Inspection, rescue and research teams need a quiet electric multirotor drone that stays up for most of an hour and carries different sensors from day to day. The crew changes the payload module and the batteries in the field without tools. Modules sit at the middle of the aircraft and need a free view both up and down. A built-in stabilised camera serves the pilot.

The drone must take the modules' existing 40-contact connector (11 × 26 × 8 mm) and use the crews' chargers for six-cell lithium packs, 21.6 V. If one battery fails, it must still land under control. A stop on the aircraft must be reachable without crossing a rotor disc.

The maker is a small aircraft workshop with machine tools, printers, a laminating bench and electronics assembly. Nearby suppliers offer moulding, casting, sheet work, extrusion, composites and finishing.

| Target | Value |
|---|---|
| Payload | 1.5 kg |
| Module, in plan | up to 200 × 200 mm |
| Payload supply | 80 W |
| Hover, no payload | 0.9 h |
| Hover, full payload | 35 min |
| Thrust / loaded weight | at least 1.7 |
| Width over turning rotors | at most 1.6 m |
| Height | at most 0.5 m |
| Mass without payload | at most 7.5 kg |
| Loaded landing | 0.5 m/s |
| Camera view | 20° up to straight down; 130° each side |
| Noise, hover at 30 m | at most 60 dB(A) |
| Weather | 0 to 35 °C; flies home through a shower |
| Volume | 100 a year |
| Cost | €3,500 each; tooling €10,000 in all |

The designer's answer:

## What an hour in the air demands

Hover power decides the rotors, and the rotors decide the frame. I expect about 6.5 kg empty, so 8 kg or 79 N loaded. A loaded landing at 0.5 m/s puts about three times the standing load on each foot, 58 N.

| Choice | Taken | Alternative, and why it loses |
|---|---|---|
| Rotors | four | Six within 1.6 m give about 1.2 m² of disc; four could have 1.9 m² |
| Drive | direct | Gears allow a smaller motor, but add noise and wear |
| Frame | ring round an open bay | A centre plate blocks the view upward and puts the module under it, on longer legs |
| Cells | 21700 cylindrical | Pouch cells at about 190 Wh/kg would weigh 2.7 kg; these cells weigh 1.7 kg |

The propellers are 671 mm across on a 712 mm square: 1,383 mm overall, with 41 mm between discs. Hover takes about 530 W. At 600 mm it would take roughly 530 × 671/600 = 590 W, and the hour shrinks to 0.8 h.

## Slow rotors that can still yaw

Broad blades, 127 mm in chord at 120 mm radius, hover at about 1,400 rpm. The tips then move at only 49 m/s, which is my answer to the noise limit.

Loaded hover needs 0.86 N m a rotor. The centre of mass lies about 24 mm forward, so the front pair needs 7% more, 0.92 N m. The motor gives 16 A × 0.064 N m/A = 1.0 N m continuously and 1.7 N m at its 27 A peak.

Each rotor leans 4° about its arm. At 39 N that adds 39 × sin 4° × 0.503 m = 1.4 N m of yaw to the motor's own 1.7 N m, for 0.2% of the lift.

The motors hang under the arms, so the arms and speed controllers lie in the inflow and not in the fast wake. Two 6900 bearings stand 13.5 mm apart. A hub moment of 8.6 N m in a hard roll puts 640 N on each, about half their static rating.

## Blades longer than the printer

A propeller splits at the hub into two like halves round one 5 mm carbon spar. Half the thrust, 19.5 N at about 235 mm, bends it with 4.6 N m. The spar alone would carry that at 370 MPa, so the nylon skin can be 0.9 mm over most of the blade. A pin in the bell keeps the wrong hand off. Two ducts drain the cup round each motor.

## Four arms that make the bay

Each arm is one truss with its own side of the bay, 121 mm deep at the root. Strength is easy; the blades' beat, 47 to 52 Hz in hover, asks for stiffness. Every beam chord therefore holds a 4 × 2 mm carbon strip: 8 mm² at 130 GPa is worth about 520 mm² of ASA. The strips are bonded at 35 °C, so the thin webs stay taut until the arm itself is warmer than that, as it can be in full sun.

Moulds for a part of about 400 × 300 mm, in two hands, would use up the tooling allowance. Printing needs none.

At each corner two M4 bolts clamp aluminium sleeves end to end, so no plastic creeps under the 1.5 kN preload. Lugs on the corner brackets are to carry the module in a frame, which isn't in the model yet; spring plungers hold that without tools.

The legs come down in the gaps between the discs. Each is a 5 mm carbon rod that bends as a spring: 58 N × 114 mm / 12.3 mm³ = 540 MPa. Pultruded carbon stands over 1,000 MPa, but a landing on one or two feet loads them harder and has to be worked out. One screw frees a broken leg.

## Materials and processes

| Pieces | Material | Process, and what it asks |
|---|---|---|
| Arms | ASA, carbon strips | filament print, upright: pointed roofs over holes |
| Brackets, blades, cases, nose, camera housing | PA12 | powder print: ways out for powder, 0.2 mm play |
| Stator carriers, bells | aluminium 6061 | turned, then milled: bearing seats need true bores |
| Shafts | stainless 303 | turned, journal ground |
| Corner and bearing sleeves, inner spacers | aluminium 6061 | turned: plain rings |
| Gimbal base | aluminium 6061 | milled from two sides; also a heat sink |
| Damper and clamp plates | aluminium 5052 | laser-cut, flat |
| Radio heat sink | aluminium 6063 | sawn from an extrusion |

Stators, magnet rings, bearings, cells, carbon sections, controllers and plugs are bought.

## Two batteries, one rail

Twenty-four cells of 21.6 Wh give 518 Wh in two packs, each six in series and two in parallel. Full thrust with everything on draws 114 A, or 28.5 A a cell against 30 A. Each pack slides on to a dock, where guide pins enter before a floating plug, and two releasable ties hold it.

Pack leads run through the hollow corners and along the front walls to the power board in the nose. In those corners a 9.8 mm way on each side of the bracket's web passes an XT60 plug, 8.3 mm deep. Leads to the nose cover lie in a fold, so it comes 70 mm off with everything plugged in.

## A camera clear of the shake

Three hollow-shaft motors turn the camera, and four rubber dampers hang the unit from the nose. The roll axis carries under 0.1 kg. If that sits 5 mm off the axis, it needs 5 mN m against 8 mN m rated.

## Assembly and service

1. Bond strips and sleeves into the arms; bolt the corners.
2. Fit lug caps, legs, motors and speed controllers.
3. Thread the dock leads, then fit docks, nose and gimbal.
4. Build the packs; sockets are soldered before any cell is near.
5. Test the motors' directions, then balance each propeller on its own bell and fit it.

## Check against the brief

| Target | Verdict |
|---|---|
| Payload 1.5 kg; thrust | Met by calculation at 21.6 V: 4 × 39 / 79 = 2.0. To be tested on nearly flat packs, which may give less |
| Module 200 × 200 mm | Room met: 288 mm between walls, the corners clear the lugs, and the bay is open above and below. A module's corners end 141 mm from the centre and the lugs 170 mm, so a carrying frame with the connector's other half has to be drawn. Fit to be tested with a real module |
| Payload supply 80 W | Met: 5 A × 18 V = 90 W on nearly flat packs |
| Hover 0.9 h | To be tested: uses 477 of 518 Wh |
| Loaded hover 35 min | To be tested: 39 min at 734 W on the same 92%, but only about 35 if the module also draws its full 80 W |
| Width, height | Met: 1,383 and about 420 mm |
| Mass 7.5 kg | Met by estimate. The budget was 5.7 kg; the design comes to about 6.5 kg |
| Landing | To be tested |
| Camera view | Travel met: 25° up, 90° down, 150° each side. Clear view missed: past about 100° to the side the front arms hide a level view, and most downward views to the side look through the front blades, which turn lower than the camera. Looking straight down with the camera facing forward, the nose leg's foot stands only about 14 mm behind the line of sight, and the front blades sweep about 30 mm to either side of it, so both enter the picture. Will the buyer accept that, and turn the whole aircraft to look sideways? If not, the gimbal must hang below the blades and further forward, which leaves only upward views to the side obstructed; its height over the ground and the load on the front motors have to be worked out |
| Noise | To be tested |
| Weather | To be tested in a shower and from 0 to 35 °C: the windings are open, and cold cells give less than 518 Wh |
| One battery lost | To be tested: loaded hover takes 34 A, or 38 A with the module's 80 W, through a plug rated 30 A lasting, so it must land at once; how long the plug stands that has to be worked out |
| Stop | Missed: the button's centre is 40 mm outside both front discs, but the gap between them is only 41 mm, so an arm reaches in above the turning blades. The transmitter's kill channel is the safer stop. The button must move to the end of a tail boom, 700 mm from the centre, as the discs reach back 356 + 336 = 692 mm; the boom's mass and stiffness have to be worked out, and a way for its lead, as the tail bracket has none |
| Changes without tools | Batteries met: guide pins and releasable ties. Modules open until the plungers have their frame |
| Chargers, connector | Met: six cells in series; the connector has its own shelf |
| Volume | Not shown: 400 arms and 800 propeller halves a year have to be set against the printers' hours |
| Cost | Not costed. Printed airframe and blades, laser-cut plates and bought motor parts serve it; all parts, the assembly work and the heat sink's extrusion die have to be priced before release |

Vibration is the main open risk. The frame modes that shake the motors are estimated at 62 Hz and over, and the rotors cross them in climbs. Two more lie near 48 Hz, inside the hover band, though the motors hardly move in them. Damping is unmeasured: before release it has to be measured on a first frame, and the shake worked out from it. If that is too much, the members that ring need stiffer strips. A lost rotor brings a four-rotor machine down, so the manual must forbid flight over people; the buyer has yet to say whether rescue teams can work so. A broken stop lead leaves the aircraft powered; a loose wire then cannot drop it in flight, but only the kill channel stops it, and the buyer must judge that. It must not arm like that. With bare contacts a broken lead would read like a released button, so a 10 kΩ resistor is soldered across them; when the power board no longer reads it, the flight controller won't arm. The model doesn't yet have the stop's boom or the module's frame, and can't be released without them, nor before the buyer has accepted the camera's view and these two hazards.

design.py (build123d, millimetres) builds the pieces and their assembly, and ends with product, the parts list, where each made piece names the folder of its shop programs. Its other words: bodies: what moves as one, the first standing still; joins: how the copies of a body hold; joints: a tree, each at 0 in the pose drawn; cables: drawn only; order: each copy with the way it comes from, and how far; show: about six seconds of the product at work; yearly: how many are made in a year; spec: the ratings, loads, sizes and flows of such a product; drives: what moves each axis; tools: tool points with their payload; balances: it walks, flies, swims or balances. Part 1 of 4:

FILE: design.py
"""Modular quadcopter: four printed truss arms round an open payload bay, underslung direct drives, a nose pod with a gimbal camera."""
import functools
import math

from build123d import *


CUT, KEEP = Mode.SUBTRACT, Mode.INTERSECT
X, Y, Z = Vector(1, 0, 0), Vector(0, 1, 0), Vector(0, 0, 1)
SIDES = (1, -1)
ROOT2 = math.sqrt(2)
FAR = 600  # past the end of any piece

# ---- Standard parts
CAP_HEAD = {1.6: (3, 1.5), 2: (3.8, 1.5), 2.5: (4.5, 2), 3: (5.5, 2.5), 4: (7, 3)}  # ISO 4762: head, key
CLEAR = {1.6: 1.9, 2: 2.4, 2.5: 2.9, 3: 3.4, 4: 4.4}  # holes for screws
TAP_DRILL = {2: 1.6, 3: 2.5, 6: 5}
COUNTERBORE = {1.6: 3.5, 2: 4.3, 2.5: 5, 3: 6.2}
WASHER = {4: (4.3, 9, 0.8), 6: (6.4, 12, 1.6)}  # ISO 7089
WIDE_WASHER = (3.2, 9, 0.8)  # ISO 7093 M3
SLEEVE, FLOAT_SLEEVE = (3.2, 6, 10), (3.2, 6, 3)  # aluminium spacers M3: bore, outside, length
SUNK_HEAD = (6.72, 1.86)  # ISO 10642 M3
INSERT_L, INSERT_HOLE = 4, 6.5  # heat-set inserts, in holes of d + 1
ROTOR_BEARING = (10, 13.8, 22, 6)  # 6900: bore, inner ring, outside, width
BELL_SPACER = (10, 16, 1)  # DIN 988 shim
WAVE = (17.8, 21.6, 0.3, 1.2)  # wave washer: bore, outside, sheet, working height; 2.06 high when free
TILT_BEARING = (4, 5.6, 9, 4)  # 684
XT60, XT30 = (15.8, 8.3, 16, 7.2, 4.3), (10.4, 5.4, 10, 5, 2.5)  # power plugs: width, depth, height, pin pitch, pin
ARM_PLUG, PHASE_PLUG = (13.4, 5.4, 10, 5, 2.5), (11.9, 5.6, 10, 3.5, 2.2)  # XT30 2+2 and MR30, likewise
GIMBAL_PLUG, GIMBAL_FLANGE = (12.5, 5, 7, 1.25, 0.6), (15.5, 7.5, 1.2)  # 8-pole latching plug, likewise; the flange of its socket
GIMBAL_LATCH = (3, 0.3, (-2.9, -1.9, -1.4))  # its barb: width, height; foot, crest and back, from the socket's mouth
PLUG_FLANGE, PLUG_EARS = (34, 16, 2.5), 25  # XT60E panel plugs: flange, and the pitch of its two M3
SMA, SMA_NUT = 6.35, (7.9, 1.8)  # 1/4-36 antenna thread; flats and height of its panel nut
CLINCH = (4.2, 0.9, 6.3, 1.5)  # self-clinching nut M3: shank and its length, body and its height
PLUNGER = (5, 18, 2.4, 2.3)  # spring plunger: thread, length, pin, stroke
TAPPING_L, TAPPING_PILOT, TAPPING_CLEAR, TAPPING_DEPTH = 9.5, 1.8, 2.6, 8  # 2.2 screws for plastics

# ---- Layout: the nose points to -y. Arms count from the front left one, corners from the left one, anticlockwise
CORNER_R = 207  # centre to a corner of the bay
ROTOR_PITCH = 712  # between neighbouring rotors
FRAME_Z, FRAME_H = 246, 121  # underside above the floor, depth
CANT = 4  # each rotor leans about its arm, so that its thrust helps it yaw
HANDS = (1, -1, 1, -1)  # 1 turns anticlockwise, seen from above
LEFT, TAIL, RIGHT, NOSE = range(4)
BAY = CORNER_R / ROOT2
MOTOR_R = ROTOR_PITCH / ROOT2

# ---- Arm: x along it from the bay's centre, z from the underside
CHORD_T, WEB_T = 4.8, 1.2
SHOULDER_X, KNEE, TIP = 162, (505, 31.5), (537, 3)  # the top edge: level, falling, then steep
KNEE_Y, TIP_FACET = 17.7, (1, 0.28, 1.02)  # a beam's middle at the knee; normal of its steep end
BEAM_ANGLE = math.degrees(math.atan2(BAY - KNEE_Y, KNEE[0] - BAY))
BEAM_PANEL = ((30, 20, 10, 10, 8), (362, 14, 4, 10, 4))  # along the beam: top chord and its slope, bottom chord and its slope
PANEL_TAIL = (402, 13.5, 1.4, 9, 1.4)  # the outer panel runs on through the boss
WALL_TOP, WALL_FOOT, WALL_SLOPE = 12, 9, 7
RIB_Y, RIB_W, WALL_PANEL_END = 50, 10, (116, 126)
POD_HOLE_D, POD_HOLE_Z = 6.5, (27, 87)
CROSS_X, CROSS_T, CROSS_CHORD, CROSS_GUSSET = 391, 2.4, 6, 10
BRACE_W, BRACE_T = 17, 2.4
STRIP, BEAM_STRIP_L, WALL_STRIP_L = (2, 4), 360, 275  # carbon strips, on edge in both chords of beams and wall: the printer has no filled nylon
STRIP_START, STRIP_SUNK = 6, 0.2  # the lower strip's distance from the corner; adhesive covers the strips flush
BRACE_STRIP, BRACE_STRIP_AT = (280, 5, 0.6), 152  # flat under one brace, so that the pair doesn't ring in the blades' wash
CORE_D, CORE_R, CORE_H, CORE_ROOF = 9, 16, 9, 8  # the motor boss and the gussets are cored from below, under pointed roofs
BLOCK_X, BLOCK_H, BLOCK_BROW, BLOCK_GUSSET = 483, 22, 521, 18
BOSS_D, BOSS_H = (52, 47), 16
MOTOR_PCD, MOTOR_COUNTERBORE, SHAFT_SIGHT = 32, 10, 5.5
SLEEVE_SEAT, SLEEVE_FIT = 1.5, 0.1  # the motor screws' sleeves stand in the carrier as hollow dowels
MOTOR_SEAT = SLEEVE[2] - SLEEVE_SEAT
LAYER_STEPS = 0.08  # a slanted seat is sunk by what its printed steps stand proud
ESC_SIZE, ESC_AT = (36, 11, 22), (449, -21.5, 26)
CRADLE_T, CRADLE_H = 1.8, 37
ARM_CABLE_AT = (-37, 17)  # slot in the cross web
PLUG_WAY = (8, 16)  # an arm's closed cable ways let its plug through

# ---- Corner: x outward from the bay's corner, z from the underside
POST_X, POST_W = 15, 7  # face that carries pod or dock; half width of the spine
PAD_X, PAD_W, PAD_Z, PAD_T, PAD_FACE = -11, 24.5, (28, 95), 1.8, 4
KEY_W, KEY_H, KEY_X, KEY_Z = 9, 23, (-31, 25), (20, 105)
KEY_SCREW, KEY_BORE, CAP_T, CAP_SEAT = 7, 5.3, 6, 3.3
LEG_KEY_X, KEY_TAPER, KEY_DRAW = 40, 5, 1.5  # the lower key runs on as a taper, on to which the leg socket is drawn
BOLT_GRIP, BOLT_BOSS, BOSS_POINT = 18, 14, 4
BOSS_SLEEVE, KEY_SLEEVE = [(4.3, 6, length) for length in (BOLT_GRIP - KEY_W / 2, KEY_W)]  # bore, outside, length
MOUNT_Y, MOUNT_Z, MOUNT_GRIP = 13, (33, 89), 10
BRACKET_HOLE, BRACKET_HOLES = 4, [(s * 15, z) for z in (34, 91) for s in SIDES]
MOUNTS = [(s * MOUNT_Y, z) for z in MOUNT_Z for s in SIDES]
DUCT_W, DUCT_Z = 12, (46, 73)  # cable way through the corner: an XT60 passes straight along each side of the bracket's web
FLAT_X, FLAT_T = -22, 2
KEY_WEB_X, KEY_WEB_T, KEY_WEB_SLOT, KEY_WEB_WAY = 9, 4.4, (-10, 60), (14, 16)  # takes a leg's moment to both bolts; x, z and size of its cable slot
PLAY = 0.2  # a side, round printed pieces
FLOAT = 0.7  # a side, round plugs that mate blind

# ---- Payload connector: on a shelf under the nose's lower lug, in that corner's frame
BUS, BUS_MOUTH, BUS_FUNNEL, BUS_EARS = (11, 26, 8), (3, 13, 3), 2, 36
BUS_AT, BUS_SHELF, BUS_RIB = (-47, 0, 8.5), (18, 48), (2, 7, 5)  # the ribs' thickness, reach across and depth
FLOAT_WEB = FLOAT_SLEEVE[2] - PLAY  # thinner than its sleeves, so the screws don't clamp it

# ---- Legs
LEG_D, LEG_L, LEG_SPLAY, LEG_SOCKET = 5, 272, 30, 30
GLUE = 0.15  # a side, round what is bonded into a print
FOOT_R, FOOT_ROUND, FOOT_T, FOOT_H, FOOT_BOSS, FOOT_FIN = 16, 2.2, 3, 22, 8.4, 2.4
SOCKET_T, SOCKET_WALL, SOCKET_X = 10, 2, 68.5
SOCKET_SIDE = [(17, 7), (48, -19), (61, -31), (65, -31), (74, -25), (74, -21), (68, -10), (42, 15), (31, 26), (17, 26)]
SOCKET_END = LEG_KEY_X + CAP_T
SOCKET_GROOVE, GROOVE_DEPTH = [(33, 0), (57, -22), (60, -20), (43, 6)], 2
LEG_WAY = Vector(math.sin(math.radians(LEG_SPLAY)), 0, -math.cos(math.radians(LEG_SPLAY)))
SOLE_Z = (FOOT_R / 2 + FOOT_ROUND) * LEG_WAY.X - FRAME_Z  # the foot stands on its inner edge
LEG_OUT = LEG_L - LEG_SOCKET + FOOT_T
LEG_MOUTH = Vector(SOCKET_X, 0, SOLE_Z - LEG_OUT * LEG_WAY.Z)

# ---- Rotor drive: z from the carrier's top face, which the wedge holds under the arm
WEDGE_D, WEDGE_T, WEDGE_BORE = 50, 3, 16
PEG_D, PEG_H = 4, 2.5  # lets the wedge in one way only
FLANGE_D, FLANGE_T, CARRIER_D, CARRIER_H, CARRIER_NOSE = 48, 2.5, 43, 20, 25
SHOULDER_D, BEARING_SUNK = 18.5, 0.5
LIGHTENING_D, LIGHTENING_PCD, LIGHTENING_TURN, CARRIER_THREAD = 6.5, 31, 15, 8
STATOR_D, STATOR_BORE, STATOR_TOP, STATOR_H, SLOTS = 70, 40, -10, 7, 36
TOOTH_W, SHOE, YOKE_D, COIL_R, COIL_W, COIL_H = 2, (1.2, 4.8), 45, (23, 33.5), 3.8, 11.8
POLES, MAGNET, AIR_GAP, RING_D = 42, (1.9, 4.4, 8), 0.4, 77
BELL_D, BELL_TOP, BELL_FLOOR, BELL_BACK = 80, -7.5, -CARRIER_H - BELL_SPACER[2], -23
RIM_BORE = 74
BELL_LEDGE, BELL_HUB_D, BELL_FACE = 75, 32, -26.5
SPOKES, SPOKE_W, WINDOW_R, WINDOW_ROUND = 6, 5, (18, 35), 3.5
PROP_PCD, PILOT_D, PILOT_L = 23, 14, 2
HAND_PIN, HAND_HOLE, HAND_R, HAND_TURN = (2, 8), (2.05, 3), 12, 15  # lets only a propeller of the motor's hand on
SPACER_D, SHAFT_FIT, SHAFT_SHORT, SHAFT_THREAD = 13, 0.01, 0.5, 9
RELIEF = (1.1, 0.2)  # run-out for the grinding wheel
LEAD_IN, EDGE = 0.3, 0.5  # chamfers
BOND, BEARING_BOND = 0.04, 0.02  # on the diameter: at stator and magnet ring, and at the outer rings
BEARING_Z = (-BEARING_SUNK - ROTOR_BEARING[3], -CARRIER_H)
SHOULDER_Z = (BEARING_Z[0] - WAVE[3], BEARING_Z[1] + ROTOR_BEARING[3])
STACK_TOP = -BEARING_SUNK
RING_Z = STATOR_TOP - (STATOR_H + MAGNET[2]) / 2
SHAFT_D, SHAFT_TOP, SHAFT_END = ROTOR_BEARING[0] - SHAFT_FIT, STACK_TOP - SHAFT_SHORT, BELL_FACE - PILOT_L
INNER_SPACER = (ROTOR_BEARING[0] + 0.1, SPACER_D, BEARING_Z[0] - SHOULDER_Z[1])  # bore, outside, length
BELL_RIM = (RIM_BORE, RING_D, BELL_TOP - RING_Z - MAGNET[2])
PROP_SEAT = BELL_FACE - SLEEVE[2]

# ---- Propeller: two like halves, each half a hub and a blade along -y
PROP_D, SKIN = 671, 0.9
HUB = [(49, -8.5), (46.5, -28.5), (39, -48.5), (30, -68.5), (19, -86), (0, -96)]  # radius, z
HUB_WALL, BLEND, BLEND_REACH = 1, 9, 30
WELL_D, CLAMP_PLATE, HUB_WEB = 31, (8, 30, 1.5), 1.2  # the screws lie in an open well
DRAIN_D, DRAIN_R, DRAIN_LEAN = 11, 27, 30  # from the cup's floor into the well
SPAR_D, SPAR_Z, SPAR_L = 5, -32.5, 652
TRIM_POCKET, TRIM_L, GLUE_FEED = 8, 4, 2.5  # the hole in each tip takes a balance weight
WITNESS_D, WITNESS_R = 2, 2.5  # vents the spar's glue gap under the hub
POWDER_HOLE, POWDER_HOLES = 4, (0.25, 0.6)  # under each blade cell's end, as shares of the chord
CAMBER, TRAILING_EDGE = 0.03, 0.9
# radius, chord, pitch angle, leading edge ahead of the spar, section above the spar, thickness
BLADE = [(6, 84, 59, 35, -11, 17), (18, 103, 52, 40, -11, 19), (32, 109, 44.5, 44, -9, 19), (50, 115, 36, 48, -5, 18), (85, 126, 25.5, 54, 0, 16.5),
         (120, 127, 19, 57, 0, 15), (160, 118, 14, 54, 0, 14), (200, 100, 12, 46, 0, 12), (240, 81, 11.5, 37, 0, 9.7), (280, 65, 11.5, 29, 0, 8),
         (310, 61, 11, 27, 0, 7.6), (PROP_D / 2, 60, 10, 26.5, 0, 7.5)]
TIP_T, ROOT_SKIN, ROOT_REACH, DOWEL_AT, DOWEL = 10, 1.4, 80, (39, -30), (3, 16)

# ---- Battery: from the middle of its underside
PACK, PACK_WALL, PACK_ROUND, PACK_AT = (50, 154, 80), 1.4, 1.5, (76.5, 0, 20.5)
SLOT, SLOT_Z, SLOT_DEPTH = (24, 7.5), 7, 3.6
LID_T, LID_BOSS, LID_SCREW, LID_RIM = 1.6, 4.2, (20.6, 72.8), (1.2, 11)
CELL_D, CELL_H, CELL_PITCH, CELL_GAP = 21.2, 70.4, 22.4, 9  # 21700
LINK_T, LINK_W, LINK_TAB, HOLDER_T, HOLDER_RIM, HOLDER_Z = 0.3, 16, 7, 5, 11.9, 12
LINK_CLEAR, FENCE, FENCE_PAST = 2, (225, 70), 0.4  # a link keeps so far from cells of other groups; middle and span of the fence between them, and its reach past the link
HOLDER_WAIST = 34  # passes the case's bosses
TAP_X, TAP_Y, TAP_W = 15, 5, 4  # tabs for the taps' wires
FOAM_T, FOAM_GAP, FOAM_W = 4, 3, 32  # free and squeezed
GUARD, GUARD_X, GUARD_Z = (22, 4.5, 56), 3, 10  # protection module
GUIDE_Y, GUIDE_D, GUIDE_L, GUIDE_TIP, GUIDE_FLARE = 17, 6, 9, (2, 6), 1.5  # two pins lead the pack on to its plug
CELL_Z = LID_T + FOAM_GAP + LINK_T
CELL_Y = sorted(s * (CELL_GAP / 2 + (k + 0.5) * CELL_PITCH) for s in SIDES for k in range(3))
UPPER_LINK, LOWER_LINK = CELL_Z + CELL_H, CELL_Z - LINK_T
PLUG_Z, PLUG_BOSS, FILLER_LAP = 56, 8, 7  # the slot filler's half width behind the wall
SOCKET_Z = PLUG_Z - PACK_AT[2]
TIE_Y, TIE_W, TIE_T, TIE_HEAD = 30.5, 4.8, 1.4, (5.5, 8, 7)
DOCK_T, DOCK_W, DOCK_WING, DOCK_LEG = 3, 46, 3, 9
TIE_LANE, TIE_NOTCH, WING_GROOVE = TIE_W + 0.8, (11, 4), (4, 1.5, 1)  # the groove's distance from the notch, width and depth
DOCK_RIB, DOCK_LIP = (1.8, 5, 12), (2.4, 0.6)  # ribs beside each tie: thickness, depth behind and below; lip at their ends
GUIDE_BAR = (6, 12)
DOCK_X = PACK_AT[0] - PACK[0] / 2
PLUG_X = DOCK_X - 2 * PLUG_FLANGE[2]  # the floor under the dock's plug

# ---- Nose pod: in the nose corner's frame
POD_WALL, POD_SEAM, POD_FRONT, POD_Z, POD_W = 1.6, 97, 168, (4, 122), 57
POD_PLAN = [(20, 18), (35, 36), (53, POD_W), (88, POD_W), (169, 19.5)]
POD_SECTION = [(47.5, POD_Z[0]), (POD_W, 13.5), (POD_W, 104), (39, POD_Z[1])]
POD_SIDE = [(20, POD_Z[0]), (109, POD_Z[0]), (146, 46), (150.5, 53), (POD_FRONT, 103), (POD_FRONT, POD_Z[1]), (20, POD_Z[1])]
TUNNEL, TUNNEL_W = [(10, -10), (84, -10), (72, 36), (10, 36)], 7.2  # room to draw the leg socket off its key
SHELF_X, SHELF_T, SHELF_CORNER, SHELF_EDGE, SHELF_SCREWS = 221, 8, 6, 1.5, [(x, s * 12) for x in (184, 214) for s in SIDES]
SHELF_ROOT = 14  # the shelf runs on inside the cover
TOP_SEAM = (0.6, 0.3)  # across the cover, over the tray's screws: width and depth
COVER_SCREWS, COVER_SEAT, COVER_COUNTERBORE = [(s * y, z) for y, z in ((48.5, 101), (45, 9.5)) for s in SIDES], 4, 6.4
TRAY_SCREWS, TRAY_X, TRAY_T, TRAY_DECK = [(s * 23.5, z) for z in (108, 61) for s in SIDES], 143, 2, (104, 19, 78)
BOSS = {2: 6.4, 2.5: 7.4, 3: 9}
PUCK_X, PUCK_NECK, PUCK_Z, PUCK_SCREW = 70, 31, 131.5, 11
PUCK = [(0, 0), (16, 0), (31, 2), (34, 4), (34, 8.6), (22.5, 12.5), (0, 12.5)]
PUCK_SEAM, PUCK_LIGHTS = (5.4, 0.3), (4, 36, 0.6)  # height and width; count, span and depth of the light windows over it
SINK_X, SINK_Y, SINK_Z = 48, (54, 56.5, 68), (21, 100)
FINS, FIN_PITCH, FIN_T, FIN_RIB = 10, 5.2, 1, 0.8
SINK_L = (FINS - 1) * FIN_PITCH + FIN_T
SINK_SCREWS = [(SINK_X + FIN_T / 2 + k * FIN_PITCH, z) for k in (1.5, 7.5) for z in (28, 95)]
RADIO, RADIO_AT, RADIO_EAR, RADIO_EAR_T = (20, 8, 28), (SINK_X + SINK_L / 2, 61.5), 17, 2.5
RADIO_WINDOW = (26, 46)
ANTENNA_AT, ANTENNA_SWIVEL, ANTENNA_KNEE, ANTENNA_FOLD = (73, 48, 113), 24, 25, 45
ANTENNA_D, ANTENNA_NECK, PADDLE, PADDLE_L, PADDLE_SEAM = 11, 31, (17, 8), 126, 0.3
PADDLE_COLLAR, PADDLE_END, PADDLE_RIB, KNUCKLE_PIN = (4, 20), 7, (1.2, 0.6, 66), 3  # the collar's flare and length; the rib's width, height and length
ANTENNA_WALL, ANTENNA_BOSS, ANTENNA_RISE, SMA_FLATS = 3.4, 16, 2, 8
BUTTON_X, BUTTON_D = 30, 8  # main switch and stop: on top, behind the puck, outside both front discs
STOP_RESISTOR, STOP_RESISTOR_AT = (1.6, 3.2, 0.6), (2.2, 0, -11.6)  # across the button's contacts, beside its lead
BOARD_X, BOARD_Z, BOARD, BOARD_T, BOARD_HOLES = 44, 75, (80, 72), 1.6, (66, 62)
BOARD_WINDOW, BOARD_WINDOW_Y, BOARD_ROUND, BOARD_HOLE_D = (19, 25), -17.5, 3, 2.7
BATTERY_SOCKETS = [(s * 34.5, 6.5) for s in SIDES]  # on the board: across, up
MOTOR_SOCKETS = [(s * 28, y) for y in (-13, -23) for s in SIDES]
PAYLOAD_SOCKET = (-16, -25)
SIGNAL_SOCKETS = {"stop": (-23, 31), "controller": (-10.75, 31), "gimbal": (3, 31), "radio": (16, 31)}
PILOT, PILOT_X, GEL = (32, 20, 7), 121, (7, 3)  # flight controller and its dampers
PILOT_PORTS, PILOT_PORT = [(y, z) for z in (1.9, 5.1) for y in (-7.2, -3.6, 0, 3.6, 7.2)], (2.8, 2.2, 2)  # its sockets
RECEIVER, RECEIVER_ANTENNA = (16, 11, 2.5), (47, 7, 0.6)

# ---- Gimbal: in the nose corner's frame
PAN_X, TILT_X, GIMBAL_Z, CAMERA_DOWN = 201, 221, 49.5, 45
DAMPERS = [(PAN_X + x, s * 25) for x in (-12.5, 12.5) for s in SIDES]
DAMPER_NECK, DAMPER_D, DAMPER_GAP, DAMPER_HEAD, EAR_R = 4, 7.6, 8, 1.6, 4.6
HANGER_T, HANGER_Z = 2, POD_Z[1] - SHELF_T
BASE_W, BASE_Z, BASE_CORNER, BASE_WALL, BASE_SCREW = 40, 87, 4, 1.2, 14.5
BASE_FLOOR, BASE_LUG, BASE_LEDGE, BASE_ROUND, BASE_THREAD = 2.5, 5, 15, 3.2, (5, 6.5)
BASE_TOP = HANGER_Z - 2 * HANGER_T - DAMPER_GAP
LEAD_Z = BASE_TOP + HANGER_T + DAMPER_GAP / 2  # the gimbal's plug and lead, between its plates
SERVO_D, SERVO_H, SERVO_BASE, SERVO_BORE, SERVO_PCD, SERVO_SEAT = 16, 8, 3.4, 3.5, 11, 2.2  # gimbal motors
SERVO_BOARD, PAD_FREE, PAD_GAP = (22, 34, 3.5), 1.5, 1.2  # gimbal controller, and its gap pad free and squeezed
SERVO_BOARD_Z, LEAD_HOLE = BASE_TOP - PAD_GAP - SERVO_BOARD[2], 14
LEAD_BUSH, BUSH_FLANGE, BUSH_HOLE = (4, 5, 2), (7, 1), 5.1  # keeps the twisting leads off the base's metal: bore, outside, length
CUP_D, CUP_BORE, CUP_FLOOR, CUP_GAP = 20, 16.6, 4, 0.6
ROLL_X, PAN_ARM_W = 171, 12
PAN_ARM = [(194, 84), (186, 82), (178, 75), (167, 54), (167, GIMBAL_Z), (178.4, GIMBAL_Z), (178.4, 63), (184, 72), (192, 75), (194, 75)]
YOKE_W, YOKE_IN, YOKE_H, YOKE_BAR, YOKE_BACK, YOKE_CORNER, YOKE_LID = 28, 20, 15, 195, 12, 188, 0.8
YOKE_SCREW, YOKE_ROUND = (191, 3.8), 6
CAMERA_W, CAMERA_SIDE, CAMERA_ROUND, CAMERA_WALL, LENS_D = 30, 27, 2.5, 1.4, 14
CAMERA_SCREW, CAMERA_POST = 9.7, 7.3  # the lid's screws
PAN_RANGE, ROLL_RANGE, TILT_RANGE = 150, 30, (-25, 90)  # tilt counts downward
STOP_H, STOP_ARC, STOP_SPARE, STOP_PLAY = 1.3, 24, 5, 0.4  # tabs that keep the leads from being twisted off
PAN_STOP, TILT_STOP, PAN_GROOVE, PAN_GROOVE_END = (8.4, 10), (7, 8.6), 2.5, 6  # their radii; the milled groove, and the degrees that its round end adds
TILT_FLOAT, TILT_PIN = 0.5, (TILT_BEARING[0] - BEARING_BOND, 10)  # the bearing's outer ring floats so far each way
BEARING_SLEEVE = (TILT_BEARING[2] + BEARING_BOND, 11, TILT_BEARING[3] + 2 * TILT_FLOAT)  # bore, outside, length
WIRE_WAY = 3.5  # grooves for the gimbal's leads

# ---- Harness
PACK_LEAD, DRIVE_LEAD, PHASE_LEAD, PAYLOAD_LEAD, POLE_LEAD = 6, 5, 5, 5, 2.9  # over their braids; inside a pack, single wires of 3.3 mm2
CLIP_SIZE, CLIP_WALL, CLIP_Z = (10, 15, 7.8), 1.2, 62.5
BEAM_CLIPS, BEAM_LEAD_Z, BRACE_CLIPS = (275, 345), 26, (115, 190)
FOLD_X, FOLD_R, COVER_OFF = (104, 128), (6.2, 7.8), 70  # leads to the nose cover lie in a fold, which lets it come so far off
ROOT_PLUG_AT, PHASE_PLUG_AT = (232, 80), (454, 8)  # along a front arm and along a rear arm's brace; x and z on the cradle


# ================================================================ Features

def prism(plane, points, depth, mode=Mode.ADD, both=False, inset=0):
    """A polygon on a plane, extruded along the plane's normal."""
    with BuildSketch(plane, mode=Mode.PRIVATE) as outline:
        Polygon(*points, align=None)
        if inset:
            offset(amount=-inset, kind=Kind.INTERSECTION)
    return extrude(outline.sketch, amount=depth, dir=plane.z_dir, both=both, mode=mode)


def block(xs, ys, zs, mode=Mode.ADD):
    """A box between two values on each axis."""
    with Locations((sum(xs) / 2, sum(ys) / 2, sum(zs) / 2)):
        return Box(abs(xs[1] - xs[0]), abs(ys[1] - ys[0]), abs(zs[1] - zs[0]), mode=mode)


def round_bar(starts, way, d, length, mode=Mode.ADD):
    """Round bosses or holes, from each start along a direction."""
    with Locations(*[Plane(start, z_dir=way).location for start in starts]):
        return Cylinder(d / 2, length, align=(Align.CENTER, Align.CENTER, Align.MIN), mode=mode)


def bore(starts, way, d, length):
    return round_bar(starts, way, d, length, CUT)


def cone(starts, way, d0, d1, length, mode=Mode.ADD):
    """Tapers and countersinks, from each start along a direction."""
    with Locations(*[Plane(start, z_dir=way).location for start in starts]):
        return Cone(d0 / 2, d1 / 2, length, align=(Align.CENTER, Align.CENTER, Align.MIN), mode=mode)


def turned(points, mode=Mode.ADD):
    """A profile of radius and z, revolved about z."""
    with BuildSketch(Plane.XZ, mode=Mode.PRIVATE) as profile:
        Polygon(*points, align=None)
    return revolve(profile.sketch, Axis.Z, mode=mode)


def pill(plane, spots, width, height, depth, mode=Mode.ADD):
    """Upright slots with round ends, extruded along the plane's normal."""
    with BuildSketch(plane, mode=Mode.PRIVATE) as outline:
        with Locations(*spots):
            SlotOverall(height, width, rotation=90)
    return extrude(outline.sketch, amount=depth, mode=mode)


def mirrored(half, flip=(1, -1)):
    """A closed outline from one half of it."""
    return half + [(a * flip[0], b * flip[1]) for a, b in reversed(half)]


def teardrop(plane, spots, d, depth):
    """Lying holes with a pointed roof, which print without support."""
    with BuildSketch(plane, mode=Mode.PRIVATE) as outline:
        with Locations(*spots):
            Circle(d / 2)
            Polygon((0, 0), (d / 2 / ROOT2, d / 2 / ROOT2), (0, d / ROOT2), (-d / 2 / ROOT2, d / 2 / ROOT2), align=None)
    return extrude(outline.sketch, amount=depth, both=True, mode=CUT)


def plug_way(plane, at, depth):
    """An upright slot with a pointed roof, wide enough for the arm plug."""
    width, height = PLUG_WAY
    pill(plane.offset(-depth), [at], width, height, 2 * depth, CUT)
    teardrop(plane, [(at[0], at[1] + (height - width) / 2)], width, depth)


def sector(plane, radii, middle, span, depth, mode=Mode.ADD):
    """A part of a ring, extruded along the plane's normal."""
    with BuildSketch(plane, mode=Mode.PRIVATE) as outline:
        with BuildLine():
            inner, outer = [CenterArc((0, 0), r, middle - span / 2, span) for r in radii]
            for end in (0, 1):
                Line(inner @ end, outer @ end)
        make_face()
    return extrude(outline.sketch, amount=depth, dir=plane.z_dir, mode=mode)


def circle_of(pcd, z, count=4, start=45):
    turns = [math.radians(start + 360 * k / count) for k in range(count)]
    return [Vector(pcd / 2 * math.cos(t), pcd / 2 * math.sin(t), z) for t in turns]


def spot(place, x, y, z):
    """A point of a placed frame."""
    return (place * Pos(x, y, z)).position


def way(place, x, y, z):
    """A direction of a placed frame."""
    return (spot(place, x, y, z) - place.position).normalized()


def facing(point, direction, x_dir=None):
    """The place of a part whose z axis has that direction."""
    return Plane(point, x_dir=x_dir, z_dir=direction).location


def side_plane(y):
    """Sketches in x and z, extruded toward -y."""
    return Plane.XZ.offset(-y)


# ================================================================ Frame

def beam_y(x):
    return BAY - (x - BAY) * math.tan(math.radians(BEAM_ANGLE))


def arm_top(x):
    return FRAME_H - (x - SHOULDER_X) * (FRAME_H - KNEE[1]) / (KNEE[0] - SHOULDER_X)


def motor_place(hand):
    return Pos(MOTOR_R, 0, -WEDGE_T) * Rot(hand * CANT, 0, 0)


# The lugs' ends: inner lower, inner upper, outer upper; and the end of the leg's key
LUGS = [facing((x, 0, z), X if x > 0 else -X, Y if x > 0 else -Y) for x, z in ((KEY_X[0], KEY_Z[0]), (KEY_X[0], KEY_Z[1]), (KEY_X[1], KEY_Z[1]))]
LEG_END = facing((LEG_KEY_X, 0, KEY_Z[0]), X)


def corner_post():
    """One arm's half of a corner, on the -y side of the joint: a spine, two bolt bosses and a hollow pad."""
    slant = CHORD_T / ROOT2
    with BuildPart() as post:
        prism(Plane.XY, [(-slant, 0), (POST_X, 0), (POST_X, -POST_W), (-slant - POST_W, -POST_W)], FRAME_H)
        prism(Plane.XY.offset(PAD_Z[0]), [(0, 0), (POST_X, 0), (POST_X, -PAD_W), (PAD_X, -PAD_W), (PAD_X, PAD_X)], PAD_Z[1] - PAD_Z[0])
        half, low, high = BOLT_BOSS / 2, *KEY_Z
        prism(side_plane(-KEY_W / 2), mirrored([(half, PAD_Z[1]), (half, high + half), (0.5, high + half + BOSS_POINT)], (-1, 1)), BOLT_GRIP - KEY_W / 2)
        # the lower boss is chamfered back to the spine
        prism(Plane.YZ, [(-KEY_W / 2, 0), (-BOLT_GRIP, low - half), (-BOLT_GRIP, PAD_Z[0]), (-KEY_W / 2, PAD_Z[0])], half, both=True)
    return post.part


def corner_room():
    """What is hollow in that half: the pad's room, the cable way, the slot for the bracket's keys and web, and the holes for sleeves and inserts."""
    slant, inner = CHORD_T / ROOT2, PAD_X + PAD_T
    face = POST_X - PAD_FACE
    wall = Plane((0, 0, 0), x_dir=(-1, -1, 0), z_dir=(-1, 1, 0))
    duct = DUCT_W * ROOT2 - CHORD_T / 2
    with BuildPart() as room:
        plan = [(face, 0), (face, PAD_T - PAD_W), (inner, PAD_T - PAD_W), (inner, inner - slant), (slant - PAD_T, -PAD_T), (slant - PAD_T, 0)]
        prism(Plane.XY.offset(PAD_Z[0]), plan, PAD_Z[1] - PAD_Z[0] - PAD_T)
        prism(Plane.YZ.offset(FLAT_X), [(0, DUCT_Z[0]), (-DUCT_W, DUCT_Z[0]), (-DUCT_W, DUCT_Z[1]), (0, DUCT_Z[1] + DUCT_W)], POST_X - FLAT_X)
        # its roof through the wall is square to the wall, so that it leaves no knife edge
        prism(wall, [(0, DUCT_Z[1]), (duct, DUCT_Z[1]), (0, DUCT_Z[1] + duct)], CHORD_T / 2, both=True)
        # the arm's lead leaves the pad here, with its plug
        outer, top = PAD_T - PAD_W, PAD_Z[0] + PLUG_WAY[1]
        prism(Plane.YZ.offset(inner), [(outer, PAD_Z[0]), (outer + PLUG_WAY[0], PAD_Z[0]), (outer + PLUG_WAY[0], top), (outer + PLUG_WAY[0] / 2, top + PLUG_WAY[0] / 2), (outer, top)], -PAD_T)
        pill(Plane.YZ.offset(FLAT_X), [(0, z) for z in KEY_Z], KEY_W, KEY_H + 2 * PLAY, KEY_X[1] - FLAT_X)
        block((FLAT_X, face), (0, -KEY_W / 2), KEY_Z)
        block((slant - POST_W + 1, face), (0, -POST_W), (PAD_Z[0], PAD_Z[1] - PAD_T))
        round_bar([(0, 0, z) for z in KEY_Z], -Y, BOSS_SLEEVE[1] + 2 * GLUE, BOLT_GRIP)
        round_bar([(face, -MOUNT_Y, z) for z in MOUNT_Z], X, 4, PAD_FACE)
        block((FLAT_X, KEY_X[1]), (0, POST_W), (0, FRAME_H))
    return room.part


def strip_places():
    """Each carbon strip's end, with x along it and z into its chord: the beams' four, and the wall's two."""
    fall, taper = arm_top(1) - arm_top(0), math.tan(math.radians(BEAM_ANGLE))
    beams = []
    for side in SIDES:
        level, falling = Vector(1, -side * taper, 0).normalized(), Vector(1, -side * taper, fall).normalized()
        beams += [facing(Vector(BAY, side * BAY, 0) + level * STRIP_START, Z, level),
                  facing(Vector(SHOULDER_X, side * beam_y(SHOULDER_X), FRAME_H) + falling, falling.cross(level.cross(Z)), falling)]
    return beams, [facing((BAY, -WALL_STRIP_L / 2, z), into, Y) for z, into in ((0, Z), (FRAME_H, -Z))]


def strip_groove(length):
    """Open along its whole length, so that the strip is laid into a bead of adhesive."""
    half = STRIP[0] / 2 + GLUE
    with BuildPart() as groove:
        block((-EDGE, length + EDGE), (-half, half), (-1, STRIP_SUNK + STRIP[1] + GLUE))
    return groove.part


def arm_truss():
    """Wall, two beams, cross web, braces and tip block, the same on both sides of the arm."""
    corner = Plane((BAY, BAY, 0), x_dir=(1, 1, 0))
    along = Vector(math.cos(math.radians(BEAM_ANGLE)), -math.sin(math.radians(BEAM_ANGLE)), 0)
    beam = Plane((BAY, BAY, 0), x_dir=along, z_dir=along.cross(Z))
    wall = Plane.YZ.offset(BAY)

    def panel_section(side, s, top, fall, low, rise):
        high, face, web = arm_top(BAY + s * along.X) - top, side * CHORD_T / 2, side * WEB_T / 2
        with BuildSketch(Plane(beam.origin + along * s, x_dir=-beam.z_dir, z_dir=along), mode=Mode.PRIVATE) as section:
            Polygon((face, low), (web, low + rise), (web, high - fall), (face, high), align=None)
        return section.sketch

    with BuildPart() as truss:
        # beam: a thin web between two chords
        prism(beam, [(0, 0), (FAR, 0), (FAR, FRAME_H), (0, FRAME_H)], CHORD_T / 2, both=True)
        rows = [[a + (b - a) * k / 4 for a, b in zip(*BEAM_PANEL)] for k in range(5)]
        loft([panel_section(-1, *row) for row in rows], ruled=True, mode=CUT)
        # bay wall: three panels between chords and ribs
        prism(wall, [(0, 0), (BAY + CHORD_T / 2, 0), (BAY + CHORD_T / 2, FRAME_H), (0, FRAME_H)], CHORD_T / 2, both=True)
        for side, end in zip((-1, 1), WALL_PANEL_END):
            face, web = BAY + side * CHORD_T / 2, BAY + side * WEB_T / 2
            panel = [(face, WALL_FOOT), (web, WALL_FOOT + WALL_SLOPE), (web, FRAME_H - WALL_TOP - WALL_SLOPE), (face, FRAME_H - WALL_TOP)]
            for y0, y1 in ((0, RIB_Y - RIB_W / 2), (RIB_Y + RIB_W / 2, end)):
                prism(side_plane(y1), panel, y1 - y0, CUT)
        teardrop(wall, [(RIB_Y, z) for z in POD_HOLE_Z], POD_HOLE_D, CHORD_T)
        # cross web with its gussets
        top, reach = arm_top(CROSS_X), beam_y(CROSS_X)
        section = [(CROSS_T / 2, 0), (CROSS_T / 2, CROSS_CHORD), (WEB_T / 2, CROSS_CHORD + 2), (WEB_T / 2, top - CROSS_CHORD - 2), (CROSS_T / 2, top - CROSS_CHORD), (CROSS_T / 2, top - 0.5)]
        prism(side_plane(reach), [(CROSS_X + x, z) for x, z in mirrored(section, (-1, 1))], reach)
        gusset = [(x, beam_y(x)) for x in (CROSS_X - CROSS_GUSSET - 4, CROSS_X + CROSS_GUSSET - 3)] + [(CROSS_X, reach - CROSS_GUSSET)]
        prism(Plane.XY, gusset, top - 0.5)
        with BuildSketch(mode=Mode.PRIVATE) as core:
            Polygon(*gusset, align=None)
            offset(amount=-WEB_T, kind=Kind.INTERSECTION)
            split(bisect_by=beam.offset(CHORD_T / 2))
        eaves = top - CROSS_T - CORE_ROOF
        extrude(core.sketch, amount=eaves, dir=Z, mode=CUT)
        loft([Pos(0, 0, eaves) * core.face(), Vertex(core.face().center() + Z * (eaves + CORE_ROOF))], ruled=True, mode=CUT)
        # tip block and the boss over the motor
        prism(side_plane(beam_y(BLOCK_X)), [(BLOCK_X, 0), (TIP[0], 0), (TIP[0], BLOCK_H), (BLOCK_X, BLOCK_H)], beam_y(BLOCK_X))
        prism(Plane.XY, [(BLOCK_X, beam_y(BLOCK_X)), (BLOCK_X - BLOCK_GUSSET, beam_y(BLOCK_X - BLOCK_GUSSET)), (BLOCK_X, beam_y(BLOCK_X) - BLOCK_GUSSET / 2)], BLOCK_H)
        outside = CHORD_T / 2 / along.X
        prism(Plane.XY, [(BLOCK_X, beam_y(BLOCK_X) + outside), (TIP[0], beam_y(TIP[0]) + outside), (TIP[0], BAY), (BLOCK_X, BAY)], BLOCK_H, CUT)
        loft([panel_section(1, *row) for row in [*rows, PANEL_TAIL]], ruled=True, mode=CUT)
        # top edge of the beam
        prism(beam, [((x - BAY) / along.X, z) for x, z in ((SHOULDER_X, FRAME_H), (TIP[0], arm_top(TIP[0])))] + [(FAR, FRAME_H)], CHORD_T / 2, CUT, both=True)
        block((TIP[0], 2 * FAR), (-FAR, FAR), (0, FRAME_H), CUT)
        add(corner.location * corner_post())
        mirror(about=Plane.XZ)
        with Locations((MOTOR_R, 0, 0)):
            Cone(BOSS_D[0] / 2, BOSS_D[1] / 2, BOSS_H, align=(Align.CENTER, Align.CENTER, Align.MIN))
        # three facets end the arm
        prism(Plane.XZ, [TIP, (TIP[0], BLOCK_H), (BLOCK_BROW, BLOCK_H)], BOSS_D[0], CUT, both=True)
        for side in SIDES:
            split(bisect_by=Plane((TIP[0], side * (beam_y(TIP[0]) + outside), TIP[1]), z_dir=(TIP_FACET[0], side * TIP_FACET[1], TIP_FACET[2])), keep=Keep.BOTTOM)
        # flat braces, each from a corner to the opposite beam
        taper = math.tan(math.radians(BEAM_ANGLE))
        ends = [BAY + (2 * BAY + edge * BRACE_W / ROOT2) / (1 + taper) for edge in (-1, 1)]
        root = BAY + BRACE_W / ROOT2 / (1 - taper)
        for side in SIDES:
            strip = [(BAY, BAY - BRACE_W / ROOT2), (ends[0], -beam_y(ends[0])), (ends[1], -beam_y(ends[1])), (root, beam_y(root)), (BAY, BAY)]
            prism(Plane.XY, [(x, side * y) for x, y in strip], BRACE_T)
        room = corner.location * corner_room()
        add([room, room.mirror(Plane.XZ)], mode=CUT)
    return truss.part


@functools.cache
def make_arm():
    """Printed upright, in one piece of ASA. With its carbon strips it gives 0.2 mm under full thrust, and the frame's modes that shake the motors
    lie at 62 Hz and over, clear of the blades' passing in hover, 47 to 52 Hz."""
    motor = motor_place(1)
    up = Plane(motor).z_dir
    with BuildPart() as arm:
        add(arm_truss())
        # cradle for the speed controller
        y, rear = ESC_AT[1] + ESC_SIZE[1] / 2, ESC_AT[0] - ESC_SIZE[0] / 2
        prism(side_plane(y + CRADLE_T), [(rear, 0), (BLOCK_X + 1, 0), (BLOCK_X + 1, BLOCK_H), (rear + ESC_SIZE[0], CRADLE_H), (rear, CRADLE_H)], CRADLE_T)
        prism(Plane.XY, [(rear, y), (rear, -beam_y(rear)), (rear + CROSS_T, -beam_y(rear + CROSS_T)), (rear + CROSS_T, y)], ESC_AT[2] - ESC_SIZE[2] / 2)
        plug_way(Plane.YZ.offset(CROSS_X), ARM_CABLE_AT, CROSS_T)
        for places, length in zip(strip_places(), (BEAM_STRIP_L, WALL_STRIP_L)):
            add([place * strip_groove(length) for place in places], mode=CUT)
        # sleeves of the motor screws, square to the canted motor; the wedge's peg; room for the shaft's screw
        bore([spot(motor, *p) for p in circle_of(MOTOR_PCD, 0)], up, SLEEVE[1] + 2 * GLUE, FRAME_H)
        bore([spot(motor, *p) for p in circle_of(MOTOR_PCD, MOTOR_SEAT - LAYER_STEPS)], up, MOTOR_COUNTERBORE, FRAME_H)
        bore([spot(motor, 0, MOTOR_PCD / 2, 0)], up, PEG_D + 2 * PLAY, WEDGE_T + PEG_H)
        bore([spot(motor, 0, 0, 0)], up, SHAFT_SIGHT, FRAME_H)
        cores = [Vector(MOTOR_R, 0, 0) + radial * CORE_R for radial in (X, -X, -Y)]
        bore(cores, Z, CORE_D, CORE_H)
        cone([core + Z * CORE_H for core in cores], Z, CORE_D, 0, CORE_D / 2, CUT)
        cone([spot(motor, 0, 0, WEDGE_T - 1)], up, WEDGE_BORE + 2, SHAFT_SIGHT, (WEDGE_BORE + 2 - SHAFT_SIGHT) / 2, CUT)
        for side in SIDES:
            notch = Plane(motor * Rot(0, 0, 45 * side)).offset(BOSS_H + WEDGE_T - 2)
            prism(notch, mirrored([(MOTOR_PCD / 2, MOTOR_COUNTERBORE / 2 - 0.2), (BOSS_D[0], MOTOR_COUNTERBORE / 2 - 0.2)]), BLOCK_H, CUT)  # no knife edge
    return arm.part


def make_arm_cw():
    with BuildPart() as arm:
        add(make_arm())
        mirror(about=Plane.XZ, mode=Mode.REPLACE)
    return arm.part


def key_height(x):
    """Of the leg's key, which tapers outside the corner."""
    return KEY_H - 2 * (x - POST_X) * math.tan(math.radians(KEY_TAPER))


def leg_taper(xs, wall=0, mode=Mode.ADD):
    """The leg's key between two places; with a wall, the sleeve round it."""
    sections = []
    for x in xs:
        with BuildSketch(Plane.YZ.offset(x), mode=Mode.PRIVATE) as section:
            with Locations((0, KEY_Z[0])):
                SlotOverall(key_height(x) + 2 * wall, KEY_W + 2 * wall, rotation=90)
        sections.append(section.sketch)
    return loft(sections, ruled=True, mode=mode)


def make_corner_bracket(cable_ways=True):
    """Closes the bay's corner. Its two keys, joined by a web, lie between the arms and end in lugs on both sides."""
    apex = -CHORD_T / ROOT2 - PLAY
    half = apex - FLAT_X
    with BuildPart() as bracket:
        prism(Plane.XY, [(apex, 0), (FLAT_X, half), (FLAT_X, -half)], FRAME_H)
        prism(Plane.YZ.offset(FLAT_X), mirrored([(half, 0), (half, PAD_Z[1]), (KEY_W / 2, FRAME_H)], (-1, 1)), -FLAT_X, KEEP)
        block((FLAT_X + FLAT_T, 0), (-half, half), (FLAT_T, PAD_Z[1]), CUT)
        pill(Plane.YZ.offset(FLAT_X), [(0, z) for z in KEY_Z], KEY_W + 4, KEY_H + 4, 1, CUT)
        block((FLAT_X + 1, KEY_WEB_X), (-KEY_WEB_T / 2, KEY_WEB_T / 2), KEY_Z)
        for end, z in zip((POST_X, KEY_X[1]), KEY_Z):
            pill(Plane.YZ.offset(KEY_X[0]), [(0, z)], KEY_W, KEY_H, end - KEY_X[0])
        leg_taper((POST_X, LEG_KEY_X))
        bore([(0, KEY_W, z) for z in KEY_Z], -Y, KEY_SLEEVE[1] + 2 * GLUE, 2 * KEY_W)
        bore([(KEY_X[0], 0, z) for z in KEY_Z], X, KEY_BORE, KEY_X[1] - KEY_X[0])
        bore([spot(lug, 0, s * KEY_SCREW, 0) for lug in LUGS[:2] for s in SIDES], X, 3.5, INSERT_HOLE)
        bore([spot(LUGS[2], 0, s * KEY_SCREW, 0) for s in SIDES], -X, 3.5, INSERT_HOLE)
        bore([LEG_END.position], -X, 4, LEG_KEY_X - KEY_X[1])
        bore([(FLAT_X, y, z) for y, z in BRACKET_HOLES], X, BRACKET_HOLE, FLAT_T)
        if cable_ways:
            pill(side_plane(KEY_WEB_T / 2), [KEY_WEB_SLOT], *KEY_WEB_WAY, KEY_WEB_T, CUT)
            for side in SIDES:
                block((FLAT_X, 0), (side * KEY_WEB_T / 2, side * half), DUCT_Z, CUT)
    return bracket.part


def make_tail_bracket():
    return make_corner_bracket(cable_ways=False)


def make_boss_sleeve():
    """Bonded flush into an arm's boss, on the pins of a corner jig. A bolt clamps two of these and a key's sleeve end to end, with 1.5 kN and 110 MPa:
    no plastic bears its preload."""
    return ring(*BOSS_SLEEVE)


def make_key_sleeve():
    """Bonded flush into a bracket's key."""
    return ring(*KEY_SLEEVE)


def make_key_cap():
    """Ends a lug. The inner lugs guide the payload pod, which rests on the upper four; plungers in their caps keep it down"""
    with BuildPart() as cap:
        pill(Plane.XY, [(0, 0)], KEY_W, KEY_H, CAP_T)
        chamfer(cap.edges().group_by(Axis.Z)[-1], 0.6)
        with Locations(Plane.XY.offset(CAP_T)):
            Hole(KEY_BORE / 2)
            with GridLocations(0, 2 * KEY_SCREW, 1, 2):
                CounterBoreHole(CLEAR[2.5] / 2, COUNTERBORE[2.5] / 2, CAP_T - CAP_SEAT)
        bore([(0, 0, 0)], Z, PLUNGER[0] + 1, INSERT_L + 1)
    return cap.part

def make_connector_shelf():
    """Takes a cap's place on the nose's lower lug, and holds the payload connector face up under the pod."""
    x, _, top = BUS_AT
    (length, width), (rib, reach, depth) = BUS_SHELF, BUS_RIB
    under, screws = top - FLOAT_WEB, [spot(LUGS[0], 0, s * KEY_SCREW, CAP_SEAT) for s in SIDES]
    with BuildPart() as shelf:
        pill(Plane.YZ.offset(KEY_X[0]), [(0, KEY_Z[0])], KEY_W, KEY_H, -CAP_T)
        block((KEY_X[0] - CAP_T, KEY_X[0]), (-reach, reach), (under - depth, top + depth))
        block((x - length / 2, KEY_X[0] - CAP_T), (-reach, reach), (under, top))
        with BuildSketch(Plane.XY.offset(under)):
            with Locations((x, 0)):
                RectangleRounded(length, width, FLOAT_SLEEVE[1])
        extrude(amount=FLOAT_WEB)
        for y in (reach, rib - reach):
            prism(side_plane(y), [(KEY_X[0] - CAP_T, under - depth), (KEY_X[0] - CAP_T, under), (x - length / 2, under), (x - length / 2, under - 1)], rib)
        bore([(x, s * BUS_EARS / 2, under) for s in SIDES], Z, FLOAT_SLEEVE[1] + 2 * FLOAT, FLOAT_WEB)
        bore(screws, X, CLEAR[2.5], CAP_SEAT)
        bore(screws, -X, COUNTERBORE[2.5], CAP_T - CAP_SEAT)
    return shelf.part


def make_leg_socket():
    """A tapered sleeve and a strut that takes the leg rod. One screw draws the sleeve tight on its key; the taper locks itself and takes the landing."""
    start, floor = SOCKET_SIDE[0][0], LEG_KEY_X + KEY_DRAW
    flats = [(x, KEY_Z[0] + s * ((key_height(x) - KEY_W) / 2 + SOCKET_WALL)) for x, s in ((start, 1), (floor, 1), (floor, -1), (start, -1))]
    with BuildPart() as socket:
        prism(Plane.XZ, SOCKET_SIDE, SOCKET_T / 2, both=True)
        leg_taper((start, SOCKET_END), SOCKET_WALL + PLAY)
        for y in (SOCKET_T / 2, GROOVE_DEPTH - SOCKET_T / 2):
            prism(side_plane(y), SOCKET_GROOVE, GROOVE_DEPTH, CUT)
        leg_taper((start, floor), mode=CUT)
        prism(Plane.XZ, flats, KEY_W / 2 + PLAY, CUT, both=True)  # only the round faces bear
        bore([LEG_END.position], X, CLEAR[3], CAP_T)
        bore([LEG_MOUTH - LEG_WAY * LEG_SOCKET], LEG_WAY, LEG_D + 2 * GLUE, 2 * LEG_SOCKET)
    return socket.part


def make_foot():
    """A three-cornered sole, square to the rod, with a fin to each corner."""
    with BuildPart() as foot:
        with BuildSketch():
            RegularPolygon(FOOT_R, 3)
            offset(amount=FOOT_ROUND)
        extrude(amount=FOOT_T)
        round_bar([(0, 0, 0)], Z, FOOT_BOSS, FOOT_H)
        for k in range(3):
            prism(Plane.XZ.rotated((0, 0, 120 * k)), [(0, 1), (FOOT_R + 1.5, 1), (FOOT_R + 1.5, FOOT_T + 0.5), (FOOT_BOSS / 2 + 1.5, FOOT_H), (0, FOOT_H)], FOOT_FIN / 2, both=True)
        bore([(0, 0, FOOT_T)], Z, LEG_D + 2 * GLUE, FOOT_H)
    return foot.part


# ================================================================ Rotor drive

def make_cant_wedge():
    """Lies on the motor; its top face is bonded to the arm's level underside."""
    slope = math.tan(math.radians(CANT))
    middle = WEDGE_T / math.cos(math.radians(CANT))
    with BuildPart() as wedge:
        round_bar([(0, 0, 0)], Z, WEDGE_D, 2 * WEDGE_T)
        prism(Plane.YZ, [(-WEDGE_D, middle + slope * WEDGE_D), (WEDGE_D, middle - slope * WEDGE_D), (WEDGE_D, WEDGE_D), (-WEDGE_D, WEDGE_D)], WEDGE_D, CUT, both=True)
        round_bar([(0, MOTOR_PCD / 2, 0)], Z, PEG_D, WEDGE_T + PEG_H - EDGE)
        chamfer(wedge.edges().group_by(Axis.Z)[-1], EDGE)
        bore([(0, 0, 0)], Z, WEDGE_BORE, 2 * WEDGE_T)
        bore(circle_of(MOTOR_PCD, 0), Z, SLEEVE[1] + 2 * GLUE, 2 * WEDGE_T)
    return wedge.part


def carrier_outside():
    """Radius and z, from the free end over the stator's seat to the flange."""
    seat = (STATOR_BORE - BOND) / 2
    return [(CARRIER_NOSE / 2, -CARRIER_H), (seat, STATOR_TOP - STATOR_H), (seat, STATOR_TOP), (CARRIER_D / 2, STATOR_TOP), (CARRIER_D / 2, -FLANGE_T), (FLANGE_D / 2, -FLANGE_T),
            (FLANGE_D / 2, 0)]


def bearing_seat(mouth, shoulder):
    """From a face of the carrier to the shoulder between its bearings."""
    seat = (ROTOR_BEARING[2] + BEARING_BOND) / 2
    return [(seat + LEAD_IN, mouth), (seat, mouth + math.copysign(LEAD_IN, shoulder - mouth)), (seat, shoulder), (SHOULDER_D / 2, shoulder)]


def carrier_seats():
    """The lower bearing is bonded against its shoulder and takes the thrust. The upper one slides, and a wave washer under it preloads the pair with 30 N.
    Their centres lie 13.5 apart: a hub moment of 8.6 N m, the most that a fast roll gives, puts 640 N on each, half of their static rating."""
    return bearing_seat(-CARRIER_H, SHOULDER_Z[1]), bearing_seat(0, SHOULDER_Z[0])


def lightening_holes():
    return [p for s in SIDES for p in circle_of(LIGHTENING_PCD, 0, start=s * LIGHTENING_TURN)]


def make_stator_carrier():
    lower, upper = carrier_seats()
    with BuildPart() as carrier:
        turned(carrier_outside() + upper + lower[::-1])
        bore(circle_of(MOTOR_PCD, 0), -Z, 3, CARRIER_THREAD)
        bore(circle_of(MOTOR_PCD, 0), -Z, TAP_DRILL[3], CARRIER_H)
        bore(circle_of(MOTOR_PCD, 0), -Z, SLEEVE[1] + SLEEVE_FIT, SLEEVE_SEAT)
        bore(lightening_holes(), -Z, LIGHTENING_D, CARRIER_H)
    return carrier.part


def bell_inside():
    """From the rim: the magnet ring's seat, its ledge, and the wall down to the floor."""
    seat = (RING_D + BOND) / 2
    return [(seat + LEAD_IN, BELL_TOP), (seat, BELL_TOP - LEAD_IN), (seat, RING_Z), (BELL_LEDGE / 2, RING_Z), (BELL_LEDGE / 2, BELL_FLOOR)]


def bell_outside():
    return [(BELL_D / 2 - EDGE, BELL_TOP), (BELL_D / 2, BELL_TOP - EDGE), (BELL_D / 2, BELL_BACK + EDGE)]


def bell_back():
    """From the propeller's face outward."""
    return [(BELL_HUB_D / 2, BELL_FACE), (BELL_HUB_D / 2, BELL_BACK), (BELL_D / 2 - EDGE, BELL_BACK), (BELL_D / 2, BELL_BACK + EDGE)]


def bell_windows():
    with BuildSketch() as windows:
        Circle(WINDOW_R[1])
        Circle(WINDOW_R[0], mode=CUT)
        with PolarLocations(WINDOW_R[1], SPOKES, start_angle=180 / SPOKES):
            Rectangle(2 * WINDOW_R[1], SPOKE_W, mode=CUT)
        fillet(windows.vertices(), WINDOW_ROUND)
    return windows.sketch


def hand_pin(hand):
    """Where the pin stands on the bell's face, in a motor of that hand."""
    return Vector(HAND_R, 0, BELL_FACE).rotate(Axis.Z, -hand * HAND_TURN)


def make_bell():
    hole = ROTOR_BEARING[0] / 2
    with BuildPart() as bell:
        turned([(hole + LEAD_IN, BELL_FACE), (hole, BELL_FACE + LEAD_IN), (hole, BELL_FLOOR)] + bell_inside()[::-1] + bell_outside()[:-1] + bell_back()[::-1])
        extrude(Pos(0, 0, BELL_FLOOR) * bell_windows(), amount=BELL_BACK - BELL_FLOOR, mode=CUT)
        bore(circle_of(PROP_PCD, BELL_FACE), Z, 3, BELL_FLOOR - BELL_FACE)
        bore([hand_pin(hand) for hand in SIDES], Z, *HAND_HOLE)
    return bell.part


def shaft_outside():
    """From the top: the journal for bearings and bell, its run-out, and the head that carries the bell and centres the propeller."""
    journal, run_out = SHAFT_D / 2, BELL_FACE + RELIEF[0]
    return [(journal - LEAD_IN, SHAFT_TOP), (journal, SHAFT_TOP - LEAD_IN), (journal, run_out), (journal - RELIEF[1], run_out), (journal - RELIEF[1], BELL_FACE),
            (PILOT_D / 2, BELL_FACE), (PILOT_D / 2, SHAFT_END + LEAD_IN), (PILOT_D / 2 - LEAD_IN, SHAFT_END)]


def make_rotor_shaft():
    """Its end screw clamps the bell, both spacers and the inner rings against the head."""
    with BuildPart() as shaft:
        turned([(0, SHAFT_TOP)] + shaft_outside() + [(0, SHAFT_END)])
        bore([(0, 0, SHAFT_TOP)], -Z, 6, SHAFT_THREAD)
        bore([(0, 0, SHAFT_TOP)], -Z, TAP_DRILL[6], SHAFT_TOP - SHAFT_END)
    return shaft.part


def ring(inside, outside, height, edge=0):
    with BuildPart() as part:
        with BuildSketch():
            Circle(outside / 2)
            Circle(inside / 2, mode=CUT)
        extrude(amount=height)
        if edge:
            chamfer(part.edges().filter_by(GeomType.CIRCLE), edge)
    return part.part


def make_inner_spacer():
    return ring(*INNER_SPACER)


def make_bell_rim():
    """Closes the bell over the magnets."""
    return ring(*BELL_RIM)


def make_stator_core():
    with BuildPart() as core:
        with BuildSketch(Plane.XY.offset(STATOR_TOP)):
            Circle(YOKE_D / 2)
            with PolarLocations((YOKE_D + STATOR_D) / 4 - 1, SLOTS):
                Rectangle((STATOR_D - YOKE_D) / 2, TOOTH_W)
            with PolarLocations(STATOR_D / 2, SLOTS):
                Rectangle(2 * SHOE[0], SHOE[1])
            Circle(STATOR_D / 2, mode=KEEP)
            Circle(STATOR_BORE / 2, mode=CUT)
        extrude(amount=-STATOR_H)
        chamfer(core.edges().filter_by(GeomType.CIRCLE).sort_by(SortBy.RADIUS)[:2], LEAD_IN)
    return core.part


def make_stator_winding():
    """A coil on each tooth, and the ring of their connections."""
    with BuildPart() as coil:
        with BuildSketch(Plane.YZ.offset(COIL_R[0])):
            with Locations((0, STATOR_TOP - STATOR_H / 2)):
                RectangleRounded(COIL_W, COIL_H, 1.5)
                Rectangle(TOOTH_W, STATOR_H, mode=CUT)
        extrude(amount=COIL_R[1] - COIL_R[0])
    with BuildPart() as winding:
        inside, outside = CARRIER_D / 2 + PLAY, COIL_R[0] + 1
        turned([(inside, STATOR_TOP), (outside, STATOR_TOP), (outside, STATOR_TOP + 1.5), (inside, STATOR_TOP + 1.5)])
        with PolarLocations(0, SLOTS):
            add(coil.part)
    return winding.part


def make_magnet_ring():
    inside = STATOR_D / 2 + AIR_GAP
    with BuildPart() as magnets:
        with BuildSketch(Plane.XY.offset(RING_Z)):
            Circle(RING_D / 2)
            Circle(inside + MAGNET[0], mode=CUT)
            with PolarLocations(inside + MAGNET[0] / 2 + 0.1, POLES):
                Rectangle(MAGNET[0] + 0.2, MAGNET[1])
        extrude(amount=MAGNET[2])
        chamfer(magnets.edges().filter_by(GeomType.CIRCLE).sort_by(SortBy.RADIUS)[-2:], LEAD_IN)
    return magnets.part


# ================================================================ Propeller

def blade_row(r):
    """The blade's sizes at any radius, on a smooth curve through the rows."""
    k = max(i for i in range(len(BLADE) - 1) if BLADE[i][0] <= r)
    a, b = BLADE[k], BLADE[k + 1]
    slopes = [[(q - p) / (after[0] - before[0]) for p, q in zip(before, after)] for before, after in ((BLADE[max(k - 1, 0)], b), (a, BLADE[min(k + 2, len(BLADE) - 1)]))]
    h = b[0] - a[0]
    t = (r - a[0]) / h
    return [(1 + 2 * t) * (1 - t) ** 2 * p + t * (1 - t) ** 2 * h * m + t * t * (3 - 2 * t) * q + t * t * (t - 1) * h * n for p, q, m, n in zip(a, b, *slopes)]


def on_blade(r, back, above=0.0):
    """A point of the section at r: so far behind the leading edge, and above the camber line."""
    _, chord, pitch, lead, lift, _ = blade_row(r)
    f = back / chord
    a, w, t = lead - back, lift + above + CAMBER * chord * (4 * f * (1 - f) - 1), math.radians(pitch)
    return Vector(a * math.cos(t) - w * math.sin(t), -r, SPAR_Z + a * math.sin(t) + w * math.cos(t))


def blend(point):
    """How much the blade swells at a point, to run into the hub; nothing at the cup's rim."""
    (r0, z0), (r1, z1) = next(pair for pair in zip(HUB, HUB[1:]) if point.Z >= pair[1][1] or pair[1] == HUB[-1])
    gap = math.hypot(point.X, point.Y) - r0 - (r1 - r0) * (point.Z - z0) / (z1 - z0)
    near = min(max(1 - gap / BLEND_REACH, 0), 1.3)
    return BLEND * near ** 2 * min(max((HUB[0][1] - 2 - point.Z) / (2.5 * BLEND), 0), 1)
